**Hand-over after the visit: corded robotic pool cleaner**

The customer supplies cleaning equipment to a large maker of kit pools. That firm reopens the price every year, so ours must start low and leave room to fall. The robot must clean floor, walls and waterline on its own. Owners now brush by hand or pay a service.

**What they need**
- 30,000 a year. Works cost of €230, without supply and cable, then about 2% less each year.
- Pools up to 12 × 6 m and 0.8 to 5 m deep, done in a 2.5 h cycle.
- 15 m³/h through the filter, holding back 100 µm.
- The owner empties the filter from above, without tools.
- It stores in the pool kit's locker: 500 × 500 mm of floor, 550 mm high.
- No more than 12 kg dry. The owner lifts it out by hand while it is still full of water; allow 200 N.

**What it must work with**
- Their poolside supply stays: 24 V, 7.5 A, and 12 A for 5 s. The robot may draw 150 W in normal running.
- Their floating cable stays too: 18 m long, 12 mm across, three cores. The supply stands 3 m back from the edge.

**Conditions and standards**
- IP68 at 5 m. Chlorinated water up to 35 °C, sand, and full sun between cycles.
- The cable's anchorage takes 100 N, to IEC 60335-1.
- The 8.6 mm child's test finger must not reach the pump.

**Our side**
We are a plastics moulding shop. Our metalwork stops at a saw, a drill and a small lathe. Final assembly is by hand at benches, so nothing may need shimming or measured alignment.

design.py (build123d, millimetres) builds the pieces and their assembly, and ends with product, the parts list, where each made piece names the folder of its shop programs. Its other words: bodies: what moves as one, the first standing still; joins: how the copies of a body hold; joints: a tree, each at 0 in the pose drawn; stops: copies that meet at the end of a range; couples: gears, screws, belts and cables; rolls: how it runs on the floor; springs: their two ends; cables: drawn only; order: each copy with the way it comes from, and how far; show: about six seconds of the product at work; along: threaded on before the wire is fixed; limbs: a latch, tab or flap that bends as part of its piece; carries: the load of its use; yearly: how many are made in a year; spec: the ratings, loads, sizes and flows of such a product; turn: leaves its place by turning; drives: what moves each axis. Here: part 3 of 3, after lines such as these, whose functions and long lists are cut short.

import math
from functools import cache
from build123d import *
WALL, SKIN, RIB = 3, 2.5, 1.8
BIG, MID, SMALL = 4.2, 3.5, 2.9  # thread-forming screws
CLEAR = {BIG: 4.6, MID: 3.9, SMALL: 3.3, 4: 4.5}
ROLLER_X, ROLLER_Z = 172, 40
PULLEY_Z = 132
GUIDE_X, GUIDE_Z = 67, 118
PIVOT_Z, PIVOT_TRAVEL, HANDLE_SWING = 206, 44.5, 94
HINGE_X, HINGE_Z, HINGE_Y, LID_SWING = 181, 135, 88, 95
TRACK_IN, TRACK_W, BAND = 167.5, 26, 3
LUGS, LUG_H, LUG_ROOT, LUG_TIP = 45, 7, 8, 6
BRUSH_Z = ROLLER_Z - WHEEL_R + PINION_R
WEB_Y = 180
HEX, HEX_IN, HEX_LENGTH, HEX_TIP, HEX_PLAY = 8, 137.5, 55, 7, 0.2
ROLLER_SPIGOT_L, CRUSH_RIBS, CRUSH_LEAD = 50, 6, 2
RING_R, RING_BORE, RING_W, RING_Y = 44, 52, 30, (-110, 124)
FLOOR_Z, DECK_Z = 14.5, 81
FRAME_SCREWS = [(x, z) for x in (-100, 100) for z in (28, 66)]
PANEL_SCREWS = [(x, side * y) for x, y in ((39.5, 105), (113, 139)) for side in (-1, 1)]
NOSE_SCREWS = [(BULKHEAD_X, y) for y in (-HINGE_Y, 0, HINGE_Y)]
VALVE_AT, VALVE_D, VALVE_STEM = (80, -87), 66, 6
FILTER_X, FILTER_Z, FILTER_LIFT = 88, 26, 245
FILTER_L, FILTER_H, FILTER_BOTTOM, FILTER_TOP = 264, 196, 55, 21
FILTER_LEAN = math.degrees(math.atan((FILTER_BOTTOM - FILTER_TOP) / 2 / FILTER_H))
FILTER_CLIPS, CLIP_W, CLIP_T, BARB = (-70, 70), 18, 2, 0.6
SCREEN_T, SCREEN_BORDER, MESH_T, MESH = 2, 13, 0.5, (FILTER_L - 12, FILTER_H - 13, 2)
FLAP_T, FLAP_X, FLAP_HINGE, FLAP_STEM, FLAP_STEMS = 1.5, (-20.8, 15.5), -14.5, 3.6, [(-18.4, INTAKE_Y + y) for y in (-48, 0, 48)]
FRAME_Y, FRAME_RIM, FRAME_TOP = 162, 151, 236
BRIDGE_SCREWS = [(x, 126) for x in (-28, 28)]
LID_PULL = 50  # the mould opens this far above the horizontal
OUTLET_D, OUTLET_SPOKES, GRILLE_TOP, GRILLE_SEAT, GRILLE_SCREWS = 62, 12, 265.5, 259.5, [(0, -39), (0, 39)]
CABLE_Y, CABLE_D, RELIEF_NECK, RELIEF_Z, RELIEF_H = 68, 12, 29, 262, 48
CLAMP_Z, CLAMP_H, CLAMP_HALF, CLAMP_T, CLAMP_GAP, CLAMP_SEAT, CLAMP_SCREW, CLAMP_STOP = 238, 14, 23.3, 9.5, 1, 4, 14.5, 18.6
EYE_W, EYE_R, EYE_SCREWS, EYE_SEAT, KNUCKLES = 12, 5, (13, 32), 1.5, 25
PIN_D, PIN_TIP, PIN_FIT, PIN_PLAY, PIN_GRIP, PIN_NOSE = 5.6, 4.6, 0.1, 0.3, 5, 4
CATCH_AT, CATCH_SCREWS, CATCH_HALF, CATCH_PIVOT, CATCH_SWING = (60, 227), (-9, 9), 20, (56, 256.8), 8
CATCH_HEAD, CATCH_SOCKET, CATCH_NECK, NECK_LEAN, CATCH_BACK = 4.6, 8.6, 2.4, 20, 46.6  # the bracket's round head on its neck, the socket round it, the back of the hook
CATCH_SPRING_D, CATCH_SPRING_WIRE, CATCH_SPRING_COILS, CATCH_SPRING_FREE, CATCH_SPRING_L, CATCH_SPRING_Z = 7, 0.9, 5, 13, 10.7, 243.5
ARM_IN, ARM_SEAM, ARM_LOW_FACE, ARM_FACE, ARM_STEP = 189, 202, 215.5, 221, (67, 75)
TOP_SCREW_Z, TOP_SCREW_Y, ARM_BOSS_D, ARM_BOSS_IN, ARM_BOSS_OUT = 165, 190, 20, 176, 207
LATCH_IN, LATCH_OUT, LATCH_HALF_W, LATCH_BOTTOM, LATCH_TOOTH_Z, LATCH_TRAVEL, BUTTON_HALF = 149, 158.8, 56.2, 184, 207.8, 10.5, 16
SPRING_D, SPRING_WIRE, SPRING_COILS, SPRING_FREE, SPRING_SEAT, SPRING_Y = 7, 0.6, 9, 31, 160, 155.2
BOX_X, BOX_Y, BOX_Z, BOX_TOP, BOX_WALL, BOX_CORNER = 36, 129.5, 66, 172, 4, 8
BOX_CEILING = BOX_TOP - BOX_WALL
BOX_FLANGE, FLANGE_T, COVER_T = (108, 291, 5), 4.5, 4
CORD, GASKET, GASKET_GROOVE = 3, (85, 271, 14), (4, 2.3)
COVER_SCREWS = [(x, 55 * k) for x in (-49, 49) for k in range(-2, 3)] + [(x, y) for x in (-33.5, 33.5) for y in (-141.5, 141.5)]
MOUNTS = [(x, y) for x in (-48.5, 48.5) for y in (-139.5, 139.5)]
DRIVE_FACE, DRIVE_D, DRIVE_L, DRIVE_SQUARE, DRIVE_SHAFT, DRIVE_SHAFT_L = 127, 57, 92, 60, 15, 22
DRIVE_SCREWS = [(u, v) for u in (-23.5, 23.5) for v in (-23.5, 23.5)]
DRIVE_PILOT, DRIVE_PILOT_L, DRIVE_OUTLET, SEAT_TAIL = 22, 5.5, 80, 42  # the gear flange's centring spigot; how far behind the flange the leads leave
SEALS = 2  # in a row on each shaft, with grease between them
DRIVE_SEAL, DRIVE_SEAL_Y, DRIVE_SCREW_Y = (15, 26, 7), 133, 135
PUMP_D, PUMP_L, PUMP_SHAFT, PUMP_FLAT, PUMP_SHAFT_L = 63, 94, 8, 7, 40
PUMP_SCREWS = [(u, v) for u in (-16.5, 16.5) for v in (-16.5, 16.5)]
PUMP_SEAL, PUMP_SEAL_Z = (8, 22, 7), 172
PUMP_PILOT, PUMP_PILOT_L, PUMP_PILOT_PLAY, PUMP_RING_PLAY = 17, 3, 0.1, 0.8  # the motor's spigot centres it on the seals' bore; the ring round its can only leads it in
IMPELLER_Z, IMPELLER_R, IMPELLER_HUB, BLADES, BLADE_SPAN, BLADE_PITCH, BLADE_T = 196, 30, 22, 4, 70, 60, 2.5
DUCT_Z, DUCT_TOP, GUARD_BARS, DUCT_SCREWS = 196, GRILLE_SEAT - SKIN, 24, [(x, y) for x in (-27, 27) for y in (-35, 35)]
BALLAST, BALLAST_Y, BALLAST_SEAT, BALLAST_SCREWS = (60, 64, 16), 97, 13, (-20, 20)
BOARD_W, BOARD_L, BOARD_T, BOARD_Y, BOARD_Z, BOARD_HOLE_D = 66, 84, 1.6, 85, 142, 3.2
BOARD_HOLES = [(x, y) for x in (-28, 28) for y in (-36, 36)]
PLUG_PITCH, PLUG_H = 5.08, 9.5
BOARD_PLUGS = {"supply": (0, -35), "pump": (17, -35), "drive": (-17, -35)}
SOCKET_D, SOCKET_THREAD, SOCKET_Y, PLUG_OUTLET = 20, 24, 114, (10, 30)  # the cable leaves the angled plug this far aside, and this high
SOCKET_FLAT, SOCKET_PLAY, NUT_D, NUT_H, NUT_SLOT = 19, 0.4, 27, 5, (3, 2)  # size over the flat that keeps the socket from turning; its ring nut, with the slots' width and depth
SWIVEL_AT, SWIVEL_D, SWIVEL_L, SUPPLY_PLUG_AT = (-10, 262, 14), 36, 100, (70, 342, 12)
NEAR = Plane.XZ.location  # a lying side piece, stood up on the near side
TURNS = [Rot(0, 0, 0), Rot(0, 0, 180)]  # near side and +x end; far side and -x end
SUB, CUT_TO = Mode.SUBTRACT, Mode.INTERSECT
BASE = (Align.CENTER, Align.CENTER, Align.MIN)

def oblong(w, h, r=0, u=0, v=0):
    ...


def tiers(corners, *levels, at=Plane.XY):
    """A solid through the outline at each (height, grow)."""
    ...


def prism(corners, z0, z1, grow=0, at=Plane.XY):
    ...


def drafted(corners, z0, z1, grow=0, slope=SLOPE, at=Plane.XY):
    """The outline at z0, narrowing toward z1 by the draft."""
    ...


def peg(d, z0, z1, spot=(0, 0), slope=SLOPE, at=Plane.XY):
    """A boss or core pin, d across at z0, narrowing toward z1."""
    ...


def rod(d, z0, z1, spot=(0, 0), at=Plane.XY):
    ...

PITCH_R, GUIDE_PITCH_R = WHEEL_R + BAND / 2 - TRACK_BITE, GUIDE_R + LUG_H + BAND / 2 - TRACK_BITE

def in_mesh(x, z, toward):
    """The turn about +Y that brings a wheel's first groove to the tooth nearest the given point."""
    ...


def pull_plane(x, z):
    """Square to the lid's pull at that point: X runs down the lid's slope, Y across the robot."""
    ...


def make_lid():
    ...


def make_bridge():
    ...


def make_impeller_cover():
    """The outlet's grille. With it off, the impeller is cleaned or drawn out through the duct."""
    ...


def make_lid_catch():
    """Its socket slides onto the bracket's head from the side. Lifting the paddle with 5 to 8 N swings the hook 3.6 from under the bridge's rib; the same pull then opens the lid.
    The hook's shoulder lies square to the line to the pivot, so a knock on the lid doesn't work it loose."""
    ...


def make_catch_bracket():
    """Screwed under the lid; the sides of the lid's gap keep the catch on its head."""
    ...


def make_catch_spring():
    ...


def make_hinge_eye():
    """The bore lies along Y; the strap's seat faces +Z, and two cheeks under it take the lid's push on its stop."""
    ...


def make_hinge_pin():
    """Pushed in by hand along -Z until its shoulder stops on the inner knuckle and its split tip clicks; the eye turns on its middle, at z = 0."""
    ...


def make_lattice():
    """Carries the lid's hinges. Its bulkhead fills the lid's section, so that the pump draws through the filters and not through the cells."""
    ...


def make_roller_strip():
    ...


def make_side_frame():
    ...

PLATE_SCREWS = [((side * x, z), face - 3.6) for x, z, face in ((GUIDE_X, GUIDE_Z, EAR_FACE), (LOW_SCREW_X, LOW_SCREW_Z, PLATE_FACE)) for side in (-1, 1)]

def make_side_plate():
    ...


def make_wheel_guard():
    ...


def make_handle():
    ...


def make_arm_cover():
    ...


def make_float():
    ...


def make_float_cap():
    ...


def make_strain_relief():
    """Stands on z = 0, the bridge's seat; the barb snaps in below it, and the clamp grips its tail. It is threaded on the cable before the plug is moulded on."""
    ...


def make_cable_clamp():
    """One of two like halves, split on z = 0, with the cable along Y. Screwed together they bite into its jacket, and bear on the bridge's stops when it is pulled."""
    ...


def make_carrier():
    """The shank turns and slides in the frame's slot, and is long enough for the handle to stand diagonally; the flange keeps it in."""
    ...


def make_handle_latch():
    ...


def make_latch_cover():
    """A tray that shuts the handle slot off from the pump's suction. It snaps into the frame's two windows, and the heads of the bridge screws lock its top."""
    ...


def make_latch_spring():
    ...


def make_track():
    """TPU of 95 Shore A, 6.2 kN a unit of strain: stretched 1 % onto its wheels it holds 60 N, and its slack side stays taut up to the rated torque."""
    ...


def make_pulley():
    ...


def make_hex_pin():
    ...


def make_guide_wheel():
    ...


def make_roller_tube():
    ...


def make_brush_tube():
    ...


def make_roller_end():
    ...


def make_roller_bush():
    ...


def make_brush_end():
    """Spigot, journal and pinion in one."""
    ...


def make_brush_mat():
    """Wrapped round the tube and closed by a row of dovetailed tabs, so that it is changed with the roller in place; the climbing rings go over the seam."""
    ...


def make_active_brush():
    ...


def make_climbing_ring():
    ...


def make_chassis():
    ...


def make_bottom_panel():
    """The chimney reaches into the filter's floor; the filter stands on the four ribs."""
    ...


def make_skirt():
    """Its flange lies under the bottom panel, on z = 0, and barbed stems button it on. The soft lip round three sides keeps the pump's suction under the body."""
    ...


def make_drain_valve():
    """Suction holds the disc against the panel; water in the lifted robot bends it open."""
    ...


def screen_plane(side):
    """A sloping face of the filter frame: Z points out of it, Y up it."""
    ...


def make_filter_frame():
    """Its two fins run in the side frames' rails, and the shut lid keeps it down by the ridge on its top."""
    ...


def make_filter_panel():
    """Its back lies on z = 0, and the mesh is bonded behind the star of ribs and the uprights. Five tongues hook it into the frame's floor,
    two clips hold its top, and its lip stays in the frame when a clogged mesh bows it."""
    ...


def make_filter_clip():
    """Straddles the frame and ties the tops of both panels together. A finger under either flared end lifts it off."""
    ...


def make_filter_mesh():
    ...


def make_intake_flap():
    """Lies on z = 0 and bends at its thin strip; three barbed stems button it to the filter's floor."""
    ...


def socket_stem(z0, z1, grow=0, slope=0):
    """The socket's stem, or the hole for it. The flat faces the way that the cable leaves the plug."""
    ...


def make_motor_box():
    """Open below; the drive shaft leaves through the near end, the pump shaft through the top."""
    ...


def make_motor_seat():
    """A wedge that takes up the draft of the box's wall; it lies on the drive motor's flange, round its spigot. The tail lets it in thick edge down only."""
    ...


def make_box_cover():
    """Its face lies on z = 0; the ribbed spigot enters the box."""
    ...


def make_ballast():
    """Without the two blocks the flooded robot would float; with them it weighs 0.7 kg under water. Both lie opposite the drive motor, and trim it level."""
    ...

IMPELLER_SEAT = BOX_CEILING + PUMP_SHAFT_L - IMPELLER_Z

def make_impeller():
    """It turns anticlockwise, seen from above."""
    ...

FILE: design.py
def make_duct():
    """Stands on z = 0; its neck ends under the bridge's outlet."""
    bore, top = OUTLET_D / 2, DUCT_TOP - DUCT_Z - 0.2
    with BuildPart() as duct:
        with BuildSketch(Plane.XZ):
            Polygon((bore + 2, 0), (bore + 0.2, 3), (bore - 0.4, top), (bore + 2, top), (bore + 2.8, WALL), (bore + 6.5, WALL), (bore + 6.5, 0), align=None)
        revolve(axis=Axis.Z)
        for x, y in DUCT_SCREWS:
            with Locations(Rot(0, 0, math.degrees(math.atan2(y, x)))):
                add(prism([(bore + 4, -5, 0), (math.hypot(x, y) + 5, -5, 4.9), (math.hypot(x, y) + 5, 5, 4.9), (bore + 4, 5, 0)], 0, WALL))
            add(rod(CLEAR[MID], 0, WALL, (x, y)), mode=SUB)
        with PolarLocations(bore + 4.2, GUARD_BARS, start_angle=180 / GUARD_BARS):  # finger guard round the inlet, with gaps under 7.5
            add(drafted(oblong(4, 2.8), 0, BOX_TOP - DUCT_Z + 0.5))
    return duct.part


def make_board():
    with BuildPart() as board:
        with BuildSketch():
            RectangleRounded(BOARD_W, BOARD_L, 3)
            with Locations(*BOARD_HOLES):
                Circle(BOARD_HOLE_D / 2, mode=SUB)
        extrude(amount=BOARD_T)
    return board.part


# Bought parts


@cache
def pan_screw(d, length, machine=False):
    """A cross-recessed pan head: thread-forming, or with a machine thread that is set with locking compound."""
    r, head, high = d / 2, d if machine else 0.95 * d, (0.775 if machine else 0.83) * d
    tip = [(r - 0.45, -length), (r, 0.48 - length)] if machine else [(0.1 * d, -length), (r, 0.8 * d - length)]
    with BuildPart() as screw:
        with BuildSketch(Plane.XZ):
            with BuildLine():
                Polyline((0.62 * head, high), (0, high), (0, -length), *tip, (r, 0), (head, 0), (head, 0.5 * high))
                RadiusArc((head, 0.5 * high), (0.62 * head, high), -0.6 * head)
            make_face()
        revolve(axis=Axis.Z)
        add([tiers(oblong(d, 0.2 * d), (high, 0), (0.45 * high, -0.04 * d)).rotate(Axis.Z, a) for a in (0, 90)], mode=SUB)
    return screw.part


def make_sealing_washer():
    with BuildPart() as washer:
        Cylinder(4.5, 1, align=BASE)
        Hole(2.05)
    return washer.part


def lip_seal(shaft, bore, wide):
    """A rotary shaft seal as it sits, its rubber jacket squeezed to the bore; the sprung lip faces the water at +z."""
    r, h = shaft / 2, (bore - shaft) / 2
    ring = [(0.93, 0), (1, 0.1), (1, 0.9), (0.93, 1), (0.76, 1), (0.72, 0.95), (0.72, 0.28)]
    lip = [(0.3, 0.28), (0.25, 0.42), (0.3, 0.56), (0.3, 0.76), (0.36, 0.8), (0.36, 0.88), (0.3, 0.95), (0.23, 0.95), (0, 0.72), (0.205, 0.28), (0.22, 0)]
    with BuildPart() as seal:
        with BuildSketch(Plane.XZ):
            Polygon(*[(r + a * h, b * wide) for a, b in ring], *[(r + a * wide, b * wide) for a, b in lip], align=None)
            with Locations((r + 0.34 * wide, 0.66 * wide)):
                Circle(0.07 * wide)
        revolve(axis=Axis.Z)
    return seal.part


def make_cover_ring():
    """The O-ring as it lies in the box's groove."""
    with BuildPart() as ring:
        add(prism(oblong(*GASKET), -CORD / 2, CORD / 2, CORD / 2))
        add(prism(oblong(*GASKET), -CORD / 2, CORD / 2, -CORD / 2), mode=SUB)
        fillet(ring.edges().group_by(Axis.Z)[0] + ring.edges().group_by(Axis.Z)[-1], CORD / 2 - 0.05)
    return ring.part


def make_drive_motor():
    """The square gear flange's face lies on z = 0."""
    with BuildPart() as motor:
        add(prism(oblong(DRIVE_SQUARE, DRIVE_SQUARE, 5), -9, 0))
        with BuildSketch(Plane.XZ):
            r = DRIVE_D / 2
            Polygon((0, -9), (r - 1.5, -9), (r - 1.5, -32), (r, -32), (r, -68), (r - 0.6, -68), (r - 0.6, -86), (r - 4, -86), (r - 6, -DRIVE_L), (0, -DRIVE_L), align=None)
        revolve(axis=Axis.Z)
        add([rod(DRIVE_PILOT, 0, DRIVE_PILOT_L - 0.4), peg(DRIVE_PILOT, DRIVE_PILOT_L - 0.4, DRIVE_PILOT_L, slope=1)])
        add([rod(4, 0, -9, spot) for spot in DRIVE_SCREWS] + [rod(DRIVE_SHAFT + 0.1, DRIVE_PILOT_L, -20)], mode=SUB)
        with Locations((0, -r, -DRIVE_OUTLET)):
            Box(12, 4, 6)  # grommet of the two flying leads
    return motor.part


def make_drive_shaft():
    with BuildPart() as shaft:
        add([rod(DRIVE_SHAFT, -19.9, DRIVE_SHAFT_L - 2.5), peg(DRIVE_SHAFT, DRIVE_SHAFT_L - 2.5, DRIVE_SHAFT_L, slope=0.4)])  # lead-in for the seals, DIN 3760
        with BuildSketch(Plane.XY.offset(HEX_IN - DRIVE_FACE - 0.2)):
            RegularPolygon((HEX + HEX_PLAY) / 2, 6, major_radius=False)
        extrude(amount=DRIVE_SHAFT_L, mode=SUB)
    return shaft.part


def make_pump_motor():
    """The front face lies on z = 0; the brush holders stand out at the back."""
    with BuildPart() as motor:
        with BuildSketch(Plane.XZ):
            r = PUMP_D / 2
            Polygon((0, 0), (r - 1, 0), (r, -1), (r, 16 - PUMP_L), (r - 1, 16 - PUMP_L), (r - 1, 3 - PUMP_L), (11, 3 - PUMP_L), (10, -PUMP_L), (0, -PUMP_L), align=None)
        revolve(axis=Axis.Z)
        with Locations((0, 0, 9 - PUMP_L)):
            Box(11, 88, 10, rotation=(0, 0, 25))
        add([rod(PUMP_PILOT, 0, PUMP_PILOT_L - 0.6), peg(PUMP_PILOT, PUMP_PILOT_L - 0.6, PUMP_PILOT_L, slope=1)])
        add([rod(4, 0, -9, spot) for spot in PUMP_SCREWS] + [rod(PUMP_SHAFT + 0.1, PUMP_PILOT_L, -30)], mode=SUB)
    return motor.part


def make_pump_shaft():
    """The end has the lead-in of DIN 3760, and the flat runs out in a ramp, so that neither cuts the seals' lips."""
    start, flat, r = IMPELLER_Z + 1 - BOX_CEILING, PUMP_FLAT - PUMP_SHAFT / 2, PUMP_SHAFT / 2
    with BuildPart() as shaft:
        add([rod(PUMP_SHAFT, -29.9, PUMP_SHAFT_L - 2), peg(PUMP_SHAFT, PUMP_SHAFT_L - 2, PUMP_SHAFT_L, slope=0.375)])
        add(prism([(flat, start, 0), (r + 1, start - 6, 0), (r + 1, PUMP_SHAFT_L, 0), (flat, PUMP_SHAFT_L, 0)], -r, r, at=Plane.XZ), mode=SUB)
        add(rod(4, PUMP_SHAFT_L, PUMP_SHAFT_L - 10), mode=SUB)
    return shaft.part


def make_socket():
    """Its gasket lies on z = 0."""
    with BuildPart() as socket:
        add([socket_stem(0, -13), rod(30, 0, 4), rod(SOCKET_THREAD, 4, 16)])
        add(rod(16.1, 16, 5), mode=SUB)
        with PolarLocations(4, 3):
            add(rod(2, -13, -17))
    return socket.part


def make_socket_nut():
    """A ring nut with four slots in its lower face: a tubular key no wider than the nut tightens it, straight down the box's end wall."""
    wide, deep = NUT_SLOT
    with BuildPart() as nut:
        with BuildSketch():
            Circle(NUT_D / 2)
            Circle(SOCKET_D / 2, mode=SUB)
        extrude(amount=NUT_H)
        for turn in (0, 90):
            Box(NUT_D + 1, wide, deep, rotation=(0, 0, turn), align=BASE, mode=SUB)
    return nut.part


def make_cable_plug():
    aside, high = PLUG_OUTLET
    with BuildPart() as plug:
        with BuildSketch(Plane.XZ):
            Polygon((0, 5.2), (7.4, 5.2), (8, 6), (8, 16), (10.8, 16), (10.8, 19), (8, 19), (8, high + 5), (5, high + 8), (0, high + 8), align=None)
        revolve(axis=Axis.Z)
        add(rod(CABLE_D + 1.6, 0, aside, (0, high), Plane.XZ))
    return plug.part


def make_plug_retainer():
    with BuildPart() as retainer:
        add(rod(28, 7, 23))
        add([rod(SOCKET_THREAD, 7, 19), rod(16.6, 19, 23)] + [rod(2.5, 23, 20.5, (x, 0)) for x in (-11.2, 11.2)], mode=SUB)
        with PolarLocations(14.6, 12, start_angle=15):
            add(rod(2.6, 7, 23), mode=SUB)  # flutes for the fingers
    return retainer.part


def make_desiccant():
    with BuildPart() as pouch:
        Box(30, 60, 12, align=BASE)
        fillet(pouch.edges(), 5)
    return pouch.part


def make_swivel_body():
    r = SWIVEL_D / 2
    with BuildPart() as body:
        with BuildSketch(Plane.XZ):
            Polygon((0, 0), (r - 4, 0), (r, 3), (r, 14), (r - 1.5, 15), (r - 1.5, SWIVEL_L - 4), (r - 5, SWIVEL_L), (10.1, SWIVEL_L), (10.1, SWIVEL_L - 20), (12, SWIVEL_L - 20), (12, SWIVEL_L - 30), (0, SWIVEL_L - 30), align=None)
        revolve(axis=Axis.Z)
    return body.part


def make_swivel_spindle():
    with BuildPart() as spindle:
        add([rod(23.8, SWIVEL_L - 29.9, SWIVEL_L - 20.1), rod(20, SWIVEL_L - 20.1, SWIVEL_L + 26)])
        chamfer(spindle.edges().group_by(Axis.Z)[-1], 2)
    return spindle.part


def make_supply_plug():
    with BuildPart() as plug:
        with BuildSketch(Plane.XZ):
            Polygon((0, 0), (7.5, 0), (10, 32), (13, 36), (13, 66), (15, 68), (15, 88), (10, 88), (10, 98), (8, 98), (8, 88), (0, 88), align=None)
        revolve(axis=Axis.Z)
        with PolarLocations(15, 8):
            add(rod(2, 69, 87))  # ribs of the locking collar
    return plug.part


LIFT = RING_R - ROLLER_Z  # the robot stands on its brushes and climbing rings
UP, FLIP, ENDS = Pos(0, 0, LIFT), Rot(180, 0, 0), (1, -1)
SIDES = [turn * NEAR for turn in TURNS]
ROLLERS = [Pos(end * ROLLER_X, 0, ROLLER_Z) * Rot(0, in_mesh(end * ROLLER_X, ROLLER_Z, (end * (ROLLER_X + PITCH_R), ROLLER_Z)), 0) for end in ENDS]
PULLEYS = Pos(0, 0, PULLEY_Z) * Rot(0, in_mesh(0, PULLEY_Z, (0, PULLEY_Z + PITCH_R)), 0)
BRUSH = Pos(0, 0, BRUSH_Z) * Rot(0, in_mesh(0, BRUSH_Z, (0, LUG_H)), 0)
GUIDES = [(end * GUIDE_X, side) for side in (-1, 1) for end in ENDS]
DRIVE = Pos(0, 0, PULLEY_Z) * NEAR
HANDLE = Pos(0, 0, PIVOT_Z)
FILTERS = [turn * Pos(FILTER_X, 0, FILTER_Z) for turn in TURNS]
SCREENS = [place * screen_plane(side).location for place in FILTERS for side in ENDS]
EYES = [turn * pull_plane(HINGE_X, HINGE_Z).location * Pos(0, y) for turn in TURNS for y in (-HINGE_Y, HINGE_Y)]
BOARD = Pos(0, BOARD_Y, BOARD_Z) * Rot(0, 180, 0)
BALLASTS = [Pos(0, BALLAST_Y, BOX_Z + BALLAST_SEAT + k * BALLAST[2]) for k in range(2)]
CLAMPS = [Pos(0, CABLE_Y, CLAMP_Z) * turn * Plane.YZ.location for turn in TURNS]
SOCKET = Pos(0, SOCKET_Y, BOX_TOP)
SWIVEL = Pos(SWIVEL_AT) * Rot(0, 90, 0)

if __name__ == "__main__":
    frame, plate, guard, track, pulley, guide, bush = make_side_frame(), make_side_plate(), make_wheel_guard(), make_track(), make_pulley(), make_guide_wheel(), make_roller_bush()
    tube, roller_end, mat, ring, brush_end = make_roller_tube(), make_roller_end(), make_brush_mat(), make_climbing_ring(), make_brush_end()
    lid, catch, eye, pin, lattice, strip = make_lid(), make_lid_catch(), make_hinge_eye(), make_hinge_pin(), make_lattice(), make_roller_strip()
    panel, valve, filter_frame, screen, mesh, flap = make_bottom_panel(), make_drain_valve(), make_filter_frame(), make_filter_panel(), make_filter_mesh(), make_intake_flap()
    arm_cover, cup, cap, carrier, washer = make_arm_cover(), make_float(), make_float_cap(), make_carrier(), make_sealing_washer()
    latch, latch_cover, spring, ballast = make_handle_latch(), make_latch_cover(), make_latch_spring(), make_ballast()
    bracket, catch_spring, skirt = make_catch_bracket(), make_catch_spring(), make_skirt()
    clip, clamp, drive_seal, pump_seal = make_filter_clip(), make_cable_clamp(), lip_seal(*DRIVE_SEAL), lip_seal(*PUMP_SEAL)
    assembly = Compound(children=[
        UP * make_chassis(),  # Chassis-1
        *[UP * side * frame for side in SIDES],  # Side frame
        *[UP * side * Pos(*spot, FRAME_Y) * pan_screw(BIG, 13) for side in SIDES for spot in FRAME_SCREWS],  # Frame screw
        UP * make_bridge(),  # Bridge-1
        *[UP * turn * Pos(x, -y, FRAME_TOP - SKIN + 0.25) * FLIP * pan_screw(MID, 13) for turn in TURNS for x, y in BRIDGE_SCREWS],  # Bridge screw
        UP * make_impeller_cover(),  # Impeller cover-1
        *[UP * Pos(*spot, GRILLE_SEAT + SKIN) * pan_screw(SMALL, 9.5) for spot in GRILLE_SCREWS],  # Grille screw
        UP * Pos(0, CABLE_Y, RELIEF_Z) * make_strain_relief(),  # Strain relief-1
        *[UP * place * clamp for place in CLAMPS],  # Cable clamp
        *[UP * place * Pos(-CLAMP_SCREW, CLAMP_H / 2, CLAMP_SEAT) * pan_screw(MID, 13) for place in CLAMPS],  # Clamp screw
        *[UP * turn * panel for turn in TURNS],  # Bottom panel
        *[UP * turn * Pos(*spot, FLOOR_Z - SKIN) * FLIP * pan_screw(MID, 13) for turn in TURNS for spot in PANEL_SCREWS],  # Panel screw
        *[UP * turn * Pos(*VALVE_AT, FLOOR_Z - SKIN) * valve for turn in TURNS],  # Drain valve
        *[UP * turn * Pos(0, 0, FLOOR_Z - SKIN) * skirt for turn in TURNS],  # Skirt
        *[UP * place * filter_frame for place in FILTERS],  # Filter frame
        *[UP * place * Pos(0, 0, WALL) * flap for place in FILTERS],  # Intake flap
        *[UP * place * screen for place in SCREENS],  # Filter panel
        *[UP * place * Pos(0, 0, -MESH_T) * mesh for place in SCREENS],  # Filter mesh
        *[UP * place * Pos(0, y) * clip for place in FILTERS for y in FILTER_CLIPS],  # Filter clip
        *[UP * turn * strip for turn in TURNS],  # Roller strip
        *[UP * turn * lattice for turn in TURNS],  # Lattice
        *[UP * turn * Pos(*spot, DECK_Z - WALL) * FLIP * pan_screw(BIG, 16) for turn in TURNS for spot in NOSE_SCREWS],  # Nose screw
        *[UP * turn * lid for turn in TURNS],  # Lid
        *[UP * turn * catch for turn in TURNS],  # Lid catch
        *[UP * turn * bracket for turn in TURNS],  # Catch bracket
        *[UP * turn * Pos(CATCH_BACK, 0, CATCH_SPRING_Z) * Rot(0, 90, 0) * catch_spring for turn in TURNS],  # Catch spring
        *[UP * turn * pull_plane(*CATCH_AT).location * Pos(0, y, -SKIN) * FLIP * pan_screw(SMALL, 9.5) for turn in TURNS for y in CATCH_SCREWS],  # Catch screw
        *[UP * place * eye for place in EYES],  # Hinge eye
        *[UP * place * Pos(-n, 0, -EYE_SEAT) * FLIP * pan_screw(SMALL, 9.5) for place in EYES for n in EYE_SCREWS],  # Eye screw
        *[UP * place * side * pin for place, side in zip(EYES, 2 * SIDES)],  # Hinge pin
        *[UP * side * plate for side in SIDES],  # Side plate
        *[UP * side * guard for side in SIDES],  # Wheel guard
        *[UP * side * Pos(*spot, seat) * pan_screw(BIG, 22) for side in SIDES for spot, seat in PLATE_SCREWS[:2]],  # Upper plate screw
        *[UP * side * Pos(*spot, seat) * pan_screw(BIG, 25) for side in SIDES for spot, seat in PLATE_SCREWS[2:]],  # Lower plate screw
        *[UP * side * Pos(end * ROLLER_X, ROLLER_Z) * bush for side in SIDES for end in ENDS],  # Roller bush
        *[UP * side * Pos(0, 0, TRACK_IN + TRACK_W / 2) * track for side in SIDES],  # Track
        *[UP * PULLEYS * side * pulley for side in SIDES],  # Pulley
        UP * PULLEYS * NEAR * Pos(0, 0, HEX_IN) * make_hex_pin(),  # Hex pin-1
        *[UP * Pos(x, 0, GUIDE_Z) * SIDES[side > 0] * guide for x, side in GUIDES],  # Guide wheel
        *[UP * place * NEAR * tube for place in ROLLERS],  # Roller tube
        *[UP * place * side * roller_end for place in ROLLERS for side in SIDES],  # Roller end
        *[UP * place * side * mat for place, side in zip(ROLLERS, SIDES)],  # Brush mat
        *[UP * place * side * Pos(0, 0, y) * ring for place, side in zip(ROLLERS, SIDES) for y in RING_Y],  # Climbing ring
        UP * BRUSH * NEAR * make_brush_tube(),  # Brush tube-1
        UP * Pos(0, 0, BRUSH_Z) * NEAR * make_active_brush(),  # Active brush-1
        *[UP * BRUSH * side * brush_end for side in SIDES],  # Brush end
        UP * HANDLE * make_handle(),  # Handle-1
        *[UP * HANDLE * side * arm_cover for side in SIDES],  # Arm cover
        *[UP * HANDLE * side * cup for side in SIDES],  # Float
        *[UP * HANDLE * side * cap for side in SIDES],  # Float cap
        *[UP * HANDLE * side * carrier for side in SIDES],  # Carrier
        *[UP * HANDLE * side * Pos(0, TOP_SCREW_Z, TOP_SCREW_Y + SKIN) * pan_screw(BIG, 13) for side in SIDES],  # Arm screw
        *[UP * HANDLE * side * Pos(0, 0, ARM_LOW_FACE - 4) * pan_screw(BIG, 16) for side in SIDES],  # Pivot screw
        *[UP * side * latch for side in SIDES],  # Handle latch
        *[UP * side * latch_cover for side in SIDES],  # Latch cover
        *[UP * turn * Pos(0, -SPRING_Y, SPRING_SEAT) * spring for turn in TURNS],  # Latch spring
        UP * make_motor_box(),  # Motor box-1
        UP * Pos(0, 0, BOX_Z) * make_box_cover(),  # Box cover-1
        UP * Pos(0, 0, BOX_Z + GASKET_GROOVE[1] / 2) * make_cover_ring(),  # Cover ring-1
        *[UP * Pos(*spot, BOX_Z - COVER_T) * FLIP * pan_screw(MID, 13) for spot in COVER_SCREWS],  # Cover screw
        *[UP * Pos(*spot, BOX_Z + FLANGE_T) * pan_screw(BIG, 19) for spot in MOUNTS],  # Mount screw
        UP * DRIVE * Pos(0, 0, DRIVE_FACE) * make_motor_seat(),  # Motor seat-1
        UP * DRIVE * Pos(0, 0, DRIVE_FACE) * make_drive_motor(),  # Drive motor-1
        UP * PULLEYS * NEAR * Pos(0, 0, DRIVE_FACE) * make_drive_shaft(),  # Drive shaft-1
        *[UP * DRIVE * Pos(0, 0, DRIVE_SEAL_Y + k * DRIVE_SEAL[2]) * drive_seal for k in range(SEALS)],  # Drive seal
        *[UP * DRIVE * Pos(*spot, DRIVE_SCREW_Y) * washer for spot in DRIVE_SCREWS],  # Sealing washer
        *[UP * DRIVE * Pos(*spot, DRIVE_SCREW_Y + 1) * pan_screw(4, 16, True) for spot in DRIVE_SCREWS],  # Drive motor screw
        UP * Pos(0, 0, BOX_CEILING) * make_pump_motor(),  # Pump motor-1
        UP * Pos(0, 0, BOX_CEILING) * make_pump_shaft(),  # Pump shaft-1
        *[UP * Pos(0, 0, PUMP_SEAL_Z + k * PUMP_SEAL[2]) * pump_seal for k in range(SEALS)],  # Pump seal
        *[UP * Pos(*spot, BOX_TOP) * washer for spot in PUMP_SCREWS],  # Sealing washer
        *[UP * Pos(*spot, BOX_TOP + 1) * pan_screw(4, 12, True) for spot in PUMP_SCREWS],  # Pump motor screw
        UP * Pos(0, 0, IMPELLER_Z) * make_impeller(),  # Impeller-1
        UP * Pos(0, 0, IMPELLER_Z + IMPELLER_SEAT + WALL) * pan_screw(4, 10, True),  # Impeller screw-1
        UP * Pos(0, 0, DUCT_Z) * make_duct(),  # Duct-1
        *[UP * Pos(*spot, DUCT_Z + WALL) * pan_screw(MID, 13) for spot in DUCT_SCREWS],  # Duct screw
        UP * BOARD * make_board(),  # Control board-1
        *[UP * BOARD * Pos(*spot, BOARD_T) * pan_screw(SMALL, 9.5) for spot in BOARD_HOLES],  # Board screw
        *[UP * place * ballast for place in BALLASTS],  # Ballast
        *[UP * BALLASTS[1] * Pos(x, 0, BALLAST[2]) * pan_screw(BIG, 45) for x in BALLAST_SCREWS],  # Ballast screw
        UP * BALLASTS[1] * Pos(0, 0, BALLAST[2]) * make_desiccant(),  # Desiccant-1
        UP * SOCKET * make_socket(),  # Socket-1
        UP * SOCKET * Pos(0, 0, -BOX_WALL - 5) * make_socket_nut(),  # Socket nut-1
        UP * SOCKET * make_cable_plug(),  # Cable plug-1
        UP * SOCKET * make_plug_retainer(),  # Plug retainer-1
        UP * SWIVEL * make_swivel_body(),  # Swivel body-1
        UP * SWIVEL * make_swivel_spindle(),  # Swivel spindle-1
        UP * Pos(SUPPLY_PLUG_AT) * Rot(0, -90, 0) * make_supply_plug(),  # Supply plug-1
    ])

GREY, PALE, BLUE, WHITE, BLACK = "#66757e plastic", "#8f9193 plastic", "#4c72c4 plastic", "#e4e4e0 plastic", "#232527 plastic"
X, Y, Z, DOWN = [1, 0, 0], [0, 1, 0], [0, 0, 1], [0, 0, -1]


def made(material, finish, *names, **more):
    return {name: {"folder": name.lower().replace(" ", "_"), "material": material, "finish": finish, **more} for name in names}


def screws(size, *names):
    return {name: {"bought": size, "finish": "stainless steel"} for name in names}


def bought(name, material, finish, grams, **more):
    return {"bought": name, "material": material, "finish": finish, "grams": grams, **more}

def thread(d, pitch, spot, z0, z1, male=False):
    return {"male": male, "d": d, "pitch": pitch, "from": [*spot, z0], "to": [*spot, z1]}


def copies(name, first, count=1):
    return [f"{name}-{first + k}" for k in range(count)]


def share(name, k, count):
    """The copies that belong to end or side k, each of which has count of them."""
    return copies(name, k * count + 1, count)


def put(names, way, travel):
    return {"put": names, "from": list(way), "travel": travel}


def group(name, first, *steps):
    return {"group": name, "steps": [{"put": [first]}, *steps]}


def up(x, y, z):
    return [x, y, z + LIFT]


def joint(kind, name, at, axis, **more):
    return {"name": name, "type": kind, "on": "frame", "moves": name, "at": up(*at), "axis": list(axis), **more}


def hinge(name, at, axis, **more):
    return joint("hinge", name, at, axis, **more)


def cable(d, finish, *points):
    return {"d": d, "finish": finish, "through": [["frame", up(*at), list(way)] for at, way in points]}


def pad(plug, pin):
    """Where a lead enters its header on the board."""
    x, y = BOARD_PLUGS[plug]
    return list((BOARD * Pos(x + PLUG_PITCH * pin, y, BOARD_T + PLUG_H)).position)


def into_plug(end):
    """The last stretch of a lead, straight up into its header."""
    return [((end[0], end[1], end[2] - 7), Z), (end, Z)]


def supply_lead(pin, finish):
    start, end = (4 * math.cos(math.tau * (1 - pin) / 3), SOCKET_Y + 4 * math.sin(math.tau * (1 - pin) / 3), BOX_TOP - 17), pad("supply", pin)
    return cable(1.8, finish, (start, DOWN), ((end[0], SOCKET_Y - 16, 147), (0, -1, 0)), ((end[0], 47, 147), (0, -1, 0)), ((end[0], 36.5, 137), DOWN), ((end[0], 36.5, 124), DOWN), *into_plug(end))


def drive_lead(pin, finish):
    end, past = pad("drive", pin), (BOX_X - 2.1, 0, 104 + 4 * pin)
    start = (6 * pin, DRIVE_OUTLET - DRIVE_FACE, PULLEY_Z - DRIVE_D / 2 - 2)
    return cable(1.4, finish, (start, DOWN), ((14, start[1], 93 + 4 * pin), X), ((30, -26, 97 + 4 * pin), (0.4, 1, 0.3)), (past, Y), *into_plug(end))


def pump_lead(pin, finish):
    end, tip = pad("pump", pin), math.copysign(41, pin)
    holder = (-tip * math.sin(math.radians(25)), tip * math.cos(math.radians(25)), BOX_CEILING - PUMP_L + 14)
    round_motor = [((-8, -41, 97), (-1, 0, 0)), ((2.1 - BOX_X, 0, 100), Y), ((-20, 50, 110), (1, 0.5, 1))] if pin < 0 else []
    return cable(1.8, finish, (holder, Z), *round_motor, *into_plug(end))


END_NAMES, SIDE_NAMES = ("front", "rear"), ("near", "far")
GUIDE_NAMES = [f"{side} {end} guide" for side in SIDE_NAMES for end in END_NAMES]
DRIVE_UNIT = "brushed planetary gear motor 57 mm with square flange, spigot, flying leads and hard-chromed shaft, 24 V 30 W, 60:1, 50 rpm, 4 N m"
PUMP_UNIT = "brushed DC motor 63 mm with spigot and hard-chromed shaft, 24 V 90 W, 2800 rpm, 0.28 N m"
SOCKET_UNIT, PLUG_UNIT = "sealed panel socket M20 with flat, gasket and slotted ring nut, 3 poles, 16 A, IP68", "moulded angled cable plug with threaded retainer, 3 poles, 16 A, IP68"
SWIVEL_UNIT = "sealed in-line cable swivel with slip rings, 3 poles, 16 A, IP68"


def roller_steps(k):
    out = ENDS[k]
    return [group(f"{END_NAMES[k]} roller", f"Roller tube-{k + 1}", {"put": [f"Brush mat-{k + 1}"], "in_place": "wound"},
                  put([f"Climbing ring-{2 * k + 1}"], (0, out, 0), 60), put([f"Climbing ring-{2 * k + 2}"], (0, -out, 0), 45),
                  put([f"Roller end-{2 * k + 1}"], (0, -1, 0), ROLLER_SPIGOT_L + 5), put([f"Roller end-{2 * k + 2}"], Y, ROLLER_SPIGOT_L + 5)),
            put([f"@{END_NAMES[k]} roller"], DOWN, 90)]


def filter_steps(k):
    out, name, steps = ENDS[k], f"{END_NAMES[k]} filter", []
    for n, side in enumerate(ENDS, 2 * k + 1):
        way = (out * side * math.cos(math.radians(FILTER_LEAN)), 0, math.sin(math.radians(FILTER_LEAN)))
        heel = up(out * (FILTER_X + side * (FILTER_BOTTOM / 2 + SCREEN_T)), 0, FILTER_Z + WALL)
        steps += [group(f"screen {n}", f"Filter panel-{n}", put([f"Filter mesh-{n}"], [-v for v in way], 15)),
                  {"put": [f"@screen {n}"], "turn": {"at": heel, "axis": [0, out * side, 0], "angle": 5}, "path": [[0, 0, 6], [30 * out * side, 0, 0]]}]
    return [group(name, f"Filter frame-{k + 1}", {"put": [f"Intake flap-{k + 1}"], "path": [[0, 0, 10], [70, 0, 0]]}, *steps, put(share("Filter clip", k, 2), Z, 30)),
            {"put": [f"@{name}"], "path": [[0, 0, 145], [150 * out, 0, 0]]}]


def lid_steps(k):
    out, name = ENDS[k], f"{END_NAMES[k]} lid"
    inward = (-out * math.cos(math.radians(LID_PULL)), 0, -math.sin(math.radians(LID_PULL)))
    pins = [{"put": [pin], "path": [[0, side * out * (KNUCKLES + PIN_NOSE + 0.6), 0], [0, 0, -20], [40 * out, 0, 0]]} for pin, side in zip(share("Hinge pin", k, 2), (-1, 1))]
    return [group(name, f"Lid-{k + 1}", group(f"catch {k + 1}", f"Catch bracket-{k + 1}", put([f"Lid catch-{k + 1}"], Y, 45), put([f"Catch spring-{k + 1}"], Y, 30)),
                  {"put": [f"@catch {k + 1}"], "path": [[-14 * out, 0, 4], [0, 0, 50]]}, put(share("Catch screw", k, 2), inward, 15),
                  put(share("Hinge eye", k, 2), inward, 20), put(share("Eye screw", k, 4), inward, 15), put([f"Lattice-{k + 1}"], inward, 160), *pins),
            {"put": [f"@{name}"], "turn": {"at": up(60 * out, 0, 262), "axis": [0, -out, 0], "angle": 4.5}, "path": [[30 * out, 0, 40], [200 * out, 0, 60]]},  # hooked under the bridge and swung down
            put([f"Roller strip-{k + 1}"], (out, 0, 0), 70), put(share("Nose screw", k, len(NOSE_SCREWS)), DOWN, 20)]


def handle_steps(k):
    out = (0, -ENDS[k], 0)
    return [group(f"float {k + 1}", f"Float-{k + 1}", put([f"Float cap-{k + 1}"], (0, ENDS[k], 0), 10)), put([f"@float {k + 1}"], out, 150),
            put([f"Arm cover-{k + 1}"], out, 35), put([f"Arm screw-{k + 1}"], out, 45)]


def wall_steps(k):
    """Each side frame is built lying on its face; the carrier and the cover then shut latch and spring in. It goes into the handle as one."""
    inward = (0, ENDS[k], 0)
    return [group(f"wall {k + 1}", f"Side frame-{k + 1}", *[put([f"{name}-{k + 1}"], inward, travel) for name, travel in (("Latch spring", 45), ("Handle latch", 45), ("Carrier", 90), ("Latch cover", 50))]),
            {"put": [f"@wall {k + 1}"], "path": [[0, 40 * ENDS[k], 0], [0, 0, -80]]}, put([f"Pivot screw-{k + 1}"], (0, -ENDS[k], 0), 25)]


def side_steps(k):
    out = (0, -ENDS[k], 0)
    return [put([f"Pulley-{k + 1}"], out, 50), put(share("Guide wheel", k, 2), out, 40), put([f"Track-{k + 1}"], out, 50), put([f"Wheel guard-{k + 1}"], out, 50),
            group(f"plate {k + 1}", f"Side plate-{k + 1}", put(share("Roller bush", k, 2), (0, ENDS[k], 0), 20)), put([f"@plate {k + 1}"], out, 30),
            put(share("Upper plate screw", k, 2) + share("Lower plate screw", k, 2), out, 30)]


BOTH = (0, 1)
product = {
    "name": "Robotic pool cleaner",
    "yearly": 30000,
    "pieces": {
        **made("ASA", GREY, "Side frame", "Side plate", "Bridge", "Impeller cover", "Handle", "Arm cover"),
        **made("ASA", "#485157 plastic", "Latch cover"),
        **made("ASA", BLUE, "Lid", "Float", "Float cap"),
        **made("ASA", "#35539c plastic", "Lattice"),
        **made("ASA", PALE, "Roller strip"),
        **made("ABS", "#e2dfd0 plastic", "Chassis", "Bottom panel"),
        **made("ABS", WHITE, "Filter panel", "Filter frame"),
        **made("PP", "frosted clear plastic", "Wheel guard"),
        **made("fabric", "white fabric", "Filter mesh"),
        **made("acetal (POM)", WHITE, "Pulley", "Guide wheel", "Roller end", "Brush end", "Hinge eye", "Filter clip", "Cable clamp"),
        **made("acetal (POM)", GREY, "Carrier", "Handle latch", "Lid catch", "Catch bracket"),
        **made("PA6", WHITE, "Roller bush"),
        **made("PA6", "#35539c plastic", "Hinge pin"),
        **made("PVC", WHITE, "Roller tube", "Brush tube"),
        **made("TPU", "#909294 rubber", "Track"),
        **made("TPE", "#8a8d90 rubber", "Brush mat", "Active brush"),
        **made("TPE", "black rubber", "Drain valve", "Intake flap", "Skirt"),
        **made("TPU", "black rubber", "Strain relief"),
        **made("foam", "#d8dadb foam", "Climbing ring"),
        **made("PP-GF30", BLACK, "Motor box", "Box cover", "Motor seat", "Impeller", "Duct"),
        **made("stainless steel 316", "stainless steel", "Hex pin"),
        **made("stainless steel 304", "stainless steel", "Latch spring", "Catch spring"),
        **made("mild steel S235", "zinc steel", "Ballast"),
        **made("FR4", "green", "Control board"),
        **screws("TAPPING 4.2x13", "Frame screw", "Arm screw"),
        **screws("TAPPING 4.2x16", "Nose screw", "Pivot screw"),
        **screws("TAPPING 4.2x19", "Mount screw"),
        **screws("TAPPING 4.2x22", "Upper plate screw"),
        **screws("TAPPING 4.2x25", "Lower plate screw"),
        **screws("TAPPING 4.2x45", "Ballast screw"),
        **screws("TAPPING 3.5x13", "Bridge screw", "Panel screw", "Cover screw", "Duct screw", "Clamp screw"),
        **screws("TAPPING 2.9x9.5", "Catch screw", "Eye screw", "Board screw", "Grille screw"),
        **screws("ISO7045 M4x16", "Drive motor screw"),
        **screws("ISO7045 M4x12", "Pump motor screw"),
        **screws("ISO7045 M4x10", "Impeller screw"),
        "Sealing washer": bought("bonded sealing washer M4, A4 stainless and nitrile", "stainless steel 316", "stainless steel", 0.3),
        "Cover ring": bought("O-ring 215 x 3, EPDM", "rubber EPDM", "black rubber", 6),
        "Drive seal": bought("rotary shaft seal 15 x 26 x 7, short-lip pressure type for 3 bar, nbr, stainless spring", "rubber", "black rubber", 5.5),
        "Pump seal": bought("rotary shaft seal 8 x 22 x 7, short-lip pressure type for 3 bar, nbr, stainless spring", "rubber", "black rubber", 5),
        "Drive motor": bought(DRIVE_UNIT, "steel", "grey zinc steel", 1150, threads=[thread(4, 0.7, spot, 0, -9) for spot in DRIVE_SCREWS]),
        "Drive shaft": bought(DRIVE_UNIT, "stainless steel 316", "stainless steel", 55),
        "Pump motor": bought(PUMP_UNIT, "steel", "blackened steel", 1200, threads=[thread(4, 0.7, spot, 0, -9) for spot in PUMP_SCREWS]),
        "Pump shaft": bought(PUMP_UNIT, "stainless steel 316", "stainless steel", 26, threads=[thread(4, 0.7, (0, 0), PUMP_SHAFT_L, PUMP_SHAFT_L - 10)]),
        "Desiccant": bought("silica gel pouch 15 g, self-adhesive", "card", "#b88a55 paper", 15),
        "Socket": bought(SOCKET_UNIT, "PA6", BLACK, 16, threads=[thread(SOCKET_D, 1.5, (0, 0), 0, -13, True), thread(SOCKET_THREAD, 1.5, (0, 0), 4, 16, True)]),
        "Socket nut": bought(SOCKET_UNIT, "PA6", BLACK, 2, threads=[thread(SOCKET_D, 1.5, (0, 0), 0, 5)]),
        "Cable plug": bought(PLUG_UNIT, "PVC", BLACK, 12),
        "Plug retainer": bought(PLUG_UNIT, "PA6", BLACK, 7, threads=[thread(SOCKET_THREAD, 1.5, (0, 0), 7, 19)]),
        "Swivel body": bought(SWIVEL_UNIT, "acetal (POM)", WHITE, 95),
        "Swivel spindle": bought(SWIVEL_UNIT, "acetal (POM)", WHITE, 30),
        "Supply plug": bought("round supply plug with locking collar, 3 poles, 16 A, IP67", "PA6", BLACK, 50),
    },
    "bodies": {
        "frame": ["Chassis-1"],
        "drive": ["Drive shaft-1", "Hex pin-1", "Pulley-1"],
        "idle pulley": ["Pulley-2"],
        **{name: [f"Guide wheel-{k + 1}"] for k, name in enumerate(GUIDE_NAMES)},
        **{f"{END_NAMES[k]} roller": [f"Roller tube-{k + 1}", f"Brush mat-{k + 1}", *share("Roller end", k, 2), *share("Climbing ring", k, 2)] for k in BOTH},
        "active brush": ["Brush tube-1", "Active brush-1", *copies("Brush end", 1, 2)],
        "impeller": ["Pump shaft-1", "Impeller-1", "Impeller screw-1"],
        "handle": ["Handle-1", *[c for name in ("Arm cover", "Float", "Float cap", "Carrier", "Arm screw", "Pivot screw") for c in copies(name, 1, 2)]],
        **{f"{SIDE_NAMES[k]} latch": [f"Handle latch-{k + 1}"] for k in BOTH},
        **{f"{END_NAMES[k]} lid": [f"Lid-{k + 1}", f"Catch bracket-{k + 1}", f"Catch spring-{k + 1}", *share("Catch screw", k, 2), *share("Hinge eye", k, 2), *share("Eye screw", k, 4)] for k in BOTH},
        **{f"{END_NAMES[k]} catch": [f"Lid catch-{k + 1}"] for k in BOTH},
        **{f"{END_NAMES[k]} filter": [f"Filter frame-{k + 1}", f"Intake flap-{k + 1}", *share("Filter panel", k, 2), *share("Filter mesh", k, 2), *share("Filter clip", k, 2)] for k in BOTH},
        "swivel": ["Swivel spindle-1"],
    },
    "joins": [
        *[[seal, "Motor box-1", "press"] for name in ("Drive seal", "Pump seal") for seal in copies(name, 1, SEALS)], ["Desiccant-1", "Ballast-2", "glue"],
        ["Strain relief-1", "Bridge-1", "snap"], *[[half, "Strain relief-1", "clamp"] for half in copies("Cable clamp", 1, 2)],
        # Sleeves and rings are stretched on, mats are wrapped round
        ["Active brush-1", "Brush tube-1", "press"],
        *[[f"{a}-{k + 1}", f"{b}-{k + 1}", how] for k in BOTH for a, b, how in (("Drain valve", "Bottom panel", "snap"), ("Skirt", "Bottom panel", "snap"), ("Intake flap", "Filter frame", "snap"), ("Brush mat", "Roller tube", "press"), ("Float cap", "Float", "weld"),
                                                                            ("Latch cover", "Side frame", "snap"))],
        *[[copy, f"{b}-{k + 1}", how] for k in BOTH for a, b, how in (("Climbing ring", "Brush mat", "press"), ("Hinge pin", "Lattice", "snap")) for copy in share(a, k, 2)],
        *[[clip, panel, "snap"] for k in BOTH for clip in share("Filter clip", k, 2) for panel in share("Filter panel", k, 2)],
        *[[f"Filter mesh-{n}", f"Filter panel-{n}", "glue"] for n in range(1, 5)],
    ],
    "joints": [
        hinge("drive", (0, -WEB_Y, PULLEY_Z), Y), hinge("idle pulley", (0, WEB_Y, PULLEY_Z), Y),
        *[hinge(name, (x, side * WEB_Y, GUIDE_Z), Y) for name, (x, side) in zip(GUIDE_NAMES, GUIDES)],
        *[hinge(f"{END_NAMES[k]} roller", (ENDS[k] * ROLLER_X, 0, ROLLER_Z), Y) for k in BOTH],
        hinge("active brush", (0, 0, BRUSH_Z), Y), hinge("impeller", (0, 0, IMPELLER_Z), Z), hinge("swivel", SWIVEL_AT, X),
        *[joint("slide", f"{SIDE_NAMES[k]} latch", (0, -ENDS[k] * SPRING_Y, PIVOT_Z), DOWN, range=[0, LATCH_TRAVEL]) for k in BOTH],
        # Each carrier slides and latches by itself, so the handle can also stand 15 degrees diagonally, and it swings without the latches being pressed; here both slide as one
        joint("turn-slide", "handle", (0, 0, PIVOT_Z), X, about=Y, range={"slide": [-PIVOT_TRAVEL, PIVOT_TRAVEL], "turn": [-HANDLE_SWING, HANDLE_SWING]},
              after={"near latch": LATCH_TRAVEL, "far latch": LATCH_TRAVEL}, holds_by="load"),
        *[hinge(f"{END_NAMES[k]} lid", (ENDS[k] * HINGE_X, 0, HINGE_Z), (0, ENDS[k], 0), range=[0, LID_SWING], after={f"{END_NAMES[k]} catch": CATCH_SWING}, holds_by=[f"Lid catch-{k + 1}", "Bridge-1"]) for k in BOTH],
        *[hinge(f"{END_NAMES[k]} catch", (ENDS[k] * CATCH_PIVOT[0], 0, CATCH_PIVOT[1]), (0, -ENDS[k], 0), on=f"{END_NAMES[k]} lid", range=[0, CATCH_SWING]) for k in BOTH],
        # The shut lid keeps each filter on its seat; only while it is drawn out does a hand hold it
        *[joint("slide", f"{END_NAMES[k]} filter", (ENDS[k] * FILTER_X, 0, FILTER_Z), Z, range=[0, FILTER_LIFT], comes_out=True, holds_by="hand",
                after={f"{END_NAMES[k]} catch": CATCH_SWING, f"{END_NAMES[k]} lid": LID_SWING, "handle.turn": -ENDS[k] * 30}) for k in BOTH],
    ],
    "limbs": [
        *[{"name": f"{END_NAMES[k]} flap", "of": f"Intake flap-{k + 1}", "box": [[FLAP_HINGE, -30, -0.5], [20, 130, 3]], "at": up(ENDS[k] * (FILTER_X + FLAP_HINGE), 0, FILTER_Z + WALL + 0.4), "axis": [0, -ENDS[k], 0], "range": [0, 60]} for k in BOTH],
    ],
    "stops": [
        *[{"joint": f"{SIDE_NAMES[k]} latch", "at": 0, "between": [f"Handle latch-{k + 1}", f"Side frame-{k + 1}"]} for k in BOTH],
        *[{"joint": f"{SIDE_NAMES[k]} latch", "at": LATCH_TRAVEL, "between": [f"Handle latch-{k + 1}", f"Carrier-{k + 1}"]} for k in BOTH],
        *[{"joint": "handle.slide", "at": end * PIVOT_TRAVEL, "between": ["Carrier-1", "Side frame-1"]} for end in ENDS],
        *[{"joint": "handle.turn", "at": ENDS[k] * HANDLE_SWING, "between": ["Handle-1", f"Lid-{k + 1}"]} for k in BOTH],
        *[{"joint": f"{END_NAMES[k]} lid", "at": 0, "between": [f"Lid-{k + 1}", "Bridge-1"]} for k in BOTH],
        *[{"joint": f"{END_NAMES[k]} lid", "at": LID_SWING, "between": [f"Lid-{k + 1}", f"Lattice-{k + 1}"]} for k in BOTH],
        *[{"joint": f"{END_NAMES[k]} catch", "at": at, "between": [f"Lid catch-{k + 1}", f"{other}-{k + 1}"]} for k in BOTH for at, other in ((0, "Lid"), (CATCH_SWING, "Catch bracket"))],
        *[{"joint": f"{END_NAMES[k]} filter", "at": 0, "between": [f"Filter frame-{k + 1}", f"Bottom panel-{k + 1}"]} for k in BOTH],
    ],
    "couples": [
        *[{"follows": f"{END_NAMES[k]} roller", "drive": "drive", "between": [f"Roller end-{2 * k + 1}", "Pulley-1"], "belt": "Track-1"} for k in BOTH],
        {"follows": "idle pulley", "drive": "front roller", "between": ["Pulley-2", "Roller end-2"], "belt": "Track-2"},
        {"follows": "rear roller", "drive": "front roller", "between": ["Roller end-4", "Roller end-2"], "belt": "Track-2"},
        {"follows": "active brush", "drive": "drive", "between": ["Brush end-1", "Pulley-1"], "belt": "Track-1"},
        *[{"follows": name, "drive": ("drive", "idle pulley")[n // 2], "between": [f"Guide wheel-{n + 1}", f"Pulley-{n // 2 + 1}"], "belt": f"Track-{n // 2 + 1}", "crossed": True} for n, name in enumerate(GUIDE_NAMES)],
    ],
    "springs": [
        *[{"copy": f"Latch spring-{k + 1}", "from": ["frame", up(0, -ENDS[k] * SPRING_Y, SPRING_SEAT)], "to": [f"{SIDE_NAMES[k]} latch", up(0, -ENDS[k] * SPRING_Y, LATCH_BOTTOM)]} for k in BOTH],
        *[{"copy": f"Catch spring-{k + 1}", "from": [f"{END_NAMES[k]} catch", up(ENDS[k] * CATCH_BACK, 0, CATCH_SPRING_Z)],
           "to": [f"{END_NAMES[k]} lid", up(ENDS[k] * (CATCH_BACK + CATCH_SPRING_L), 0, CATCH_SPRING_Z)]} for k in BOTH],
    ],
    "rolls": {"along": X, "wheels": [[f"{END_NAMES[k]} roller", *share("Climbing ring", k, 2)] for k in BOTH], "driven_by": "front roller"},
    "drives": [
        {"joint": "drive", "by": ["Drive motor-1", "Drive shaft-1"], "rated": 4, "peak": 8, "speed": 300},
        {"joint": "impeller", "by": ["Pump motor-1", "Pump shaft-1"], "rated": 0.28, "peak": 0.5, "speed": 16800},
    ],
    # 24 V from the poolside supply, 7.5 A and 12 A for 5 s, above which it trips; its switch stops both motors: supply plug, floating cable, swivel, tail, cable plug, socket (all 16 A), three leads to the board's J1 (plus, minus, signal).
    # Drive motor, 1.7 A (3.4 A peak): H-bridge limited to 3.5 A by its shunt, J3, two 0.5 mm2 leads. Pump motor, 4.2 A (7.5 A peak): MOSFET limited to 7.5 A by a comparator on its shunt, freewheel diode, J2, two 1 mm2 leads.
    # Both peaks together are 11 A. The controller reads both shunts: it reverses or stops a jammed drive, turns the robot back when the pump draws air, and stops a pump that is blocked or stays out of the water.
    # 5 V and 3.3 V, under 30 mA, from the board's regulators: microcontroller, gate drive and gyroscope. No brakes, encoders or fans.
    "cables": [
        cable(CABLE_D, "#3f74d0 rubber", ((0, SOCKET_Y - PLUG_OUTLET[0], BOX_TOP + PLUG_OUTLET[1]), (0, -1, 0)), ((0, CABLE_Y, CLAMP_Z), Z), ((0, CABLE_Y, RELIEF_Z + RELIEF_H), Z), ((-6, 116, 358), (-0.2, 1, 0)), ((-27, 190, 335), (-0.05, 1, -0.7)),
              ((-28, 246, 245), (0, 0.3, -1)), ((-50, 262, 150), (-0.3, 0.05, -1)), ((-68, 262, 62), DOWN), (SWIVEL_AT, X)),
        cable(CABLE_D, "#3f74d0 rubber", ((SWIVEL_AT[0] + SWIVEL_L + 26, *SWIVEL_AT[1:]), X), ((162, 302, 6), Y), ((116, 342, 8), (-1, 0, 0)), (SUPPLY_PLUG_AT, (-1, 0, 0))),
        *[supply_lead(pin, f"{colour} plastic") for pin, colour in ((-1, "red"), (0, "black"), (1, "white"))],
        *[lead(pin, f"{colour} plastic") for lead in (drive_lead, pump_lead) for pin, colour in ((-0.5, "red"), (0.5, "black"))],
    ],
    "order": [
        {"put": ["Chassis-1"]},
        group("motor unit", "Motor box-1", *[put([seal], way, 25) for name, way in (("Drive seal", (0, -1, 0)), ("Pump seal", Z)) for seal in copies(name, 1, SEALS)],
              {"group": "drive motor", "steps": [{"put": ["Drive motor-1", "Drive shaft-1"]}, put(["Motor seat-1"], (0, -1, 0), 25)]}, {"put": ["@drive motor"], "path": [[0, 25, 0], [0, 0, -110]]},
              put(copies("Sealing washer", 1, 4), (0, -1, 0), 20), put(copies("Drive motor screw", 1, 4), (0, -1, 0), 25),
              put(["Pump motor-1", "Pump shaft-1"], DOWN, 150), put(copies("Sealing washer", 5, 4), Z, 40), put(copies("Pump motor screw", 1, 4), Z, 40),
              put(["Socket-1"], Z, 50), put(["Socket nut-1"], DOWN, 110), {"put": ["Control board-1"], "path": [[0, 0, -90]]}, put(copies("Board screw", 1, 4), DOWN, 90),
              put(["Cover ring-1"], DOWN, 10), group("cover", "Box cover-1", put(["Ballast-1"], Z, 10), put(["Ballast-2"], Z, 10), put(copies("Ballast screw", 1, 2), Z, 50), put(["Desiccant-1"], Z, 10)),
              put(["@cover"], DOWN, 65), put(copies("Cover screw", 1, len(COVER_SCREWS)), DOWN, 15),
              put(["Impeller-1"], Z, 20), put(["Impeller screw-1"], Z, 20), put(["Duct-1"], Z, 30), put(copies("Duct screw", 1, 4), Z, 80)),
        put(["@motor unit"], Z, 170), put(copies("Mount screw", 1, 4), Z, 220),
        *[step for k in BOTH for step in (group(f"bottom {k + 1}", f"Bottom panel-{k + 1}", put([f"Drain valve-{k + 1}"], DOWN, 12), put([f"Skirt-{k + 1}"], DOWN, 12)), put([f"@bottom {k + 1}"], DOWN, 20), put(share("Panel screw", k, 4), DOWN, 15))],
        group("top", "Handle-1", *handle_steps(0), *handle_steps(1), *wall_steps(0), *wall_steps(1),
              {"put": ["Bridge-1"], "path": [[0, 0, 15], [200, 0, 0]]}, put(copies("Bridge screw", 1, 4), DOWN, 15)),
        put(["@top"], Z, 260), *[put(share("Frame screw", k, 4), (0, -ENDS[k], 0), 60) for k in BOTH], put(["Impeller cover-1"], Z, 15), put(copies("Grille screw", 1, 2), Z, 15),
        {"put": ["Cable plug-1", "Plug retainer-1"], "path": [[0, 0, 17], [0, CABLE_Y - SOCKET_Y, 0], [0, 0, 90]]}, put(["Strain relief-1"], Z, 20),
        *[{"put": [f"Cable clamp-{k + 1}"], "path": [[12 * ENDS[k], 0, 0], [0, 0, -8], [70 * ENDS[k], 0, 0]]} for k in BOTH], *[put([f"Clamp screw-{k + 1}"], (ENDS[k], 0, 0), 20) for k in BOTH],
        *filter_steps(0), *filter_steps(1), *lid_steps(0), *lid_steps(1),
        group("active brush", "Brush tube-1", put(["Active brush-1"], Y, 270)), put(["@active brush"], DOWN, 40), *[put([f"Brush end-{k + 1}"], (0, -ENDS[k], 0), 80) for k in BOTH],
        *roller_steps(0), *roller_steps(1), put(["Hex pin-1"], (0, -1, 0), 75), *side_steps(0), *side_steps(1),
        put(["Swivel body-1", "Swivel spindle-1"], Z, 40), put(["Supply plug-1"], Z, 40),
    ],
    "show": [
        {"move": {"impeller": 1440, "drive": 540, "handle.turn": 35, "front flap": 50, "rear flap": 50, "swivel": 180}, "seconds": 2, "steady": True},
        {"move": {"impeller": 2880, "drive": 0, "handle.turn": 80, "swivel": 0}, "seconds": 2, "steady": True},
        {"move": {"handle.turn": 0, "front flap": 0, "rear flap": 0, "front catch": CATCH_SWING, "rear catch": CATCH_SWING}, "seconds": 0.6},
        {"move": {"front lid": LID_SWING, "rear lid": LID_SWING}, "seconds": 0.9},
        {"move": {"front filter": 150, "rear filter": 150}, "seconds": 0.9},
    ],
    "carries": [{"on": ["Handle-1"], "newtons": 200, "way": Z}],  # lifted out full of water
    # the drive's peak, 5 m of water, and the cord's pull of IEC 60335-1
    "spec": {"grams": 10100, "volts": 24, "watts": 150, "ip": 68,
             "loads": [{"joint": "drive", "newton_metres": 8}, {"in": "Motor box-1", "bar": 0.5}, {"on": "Cable clamp-1", "newtons": 100, "way": Z}]},
}
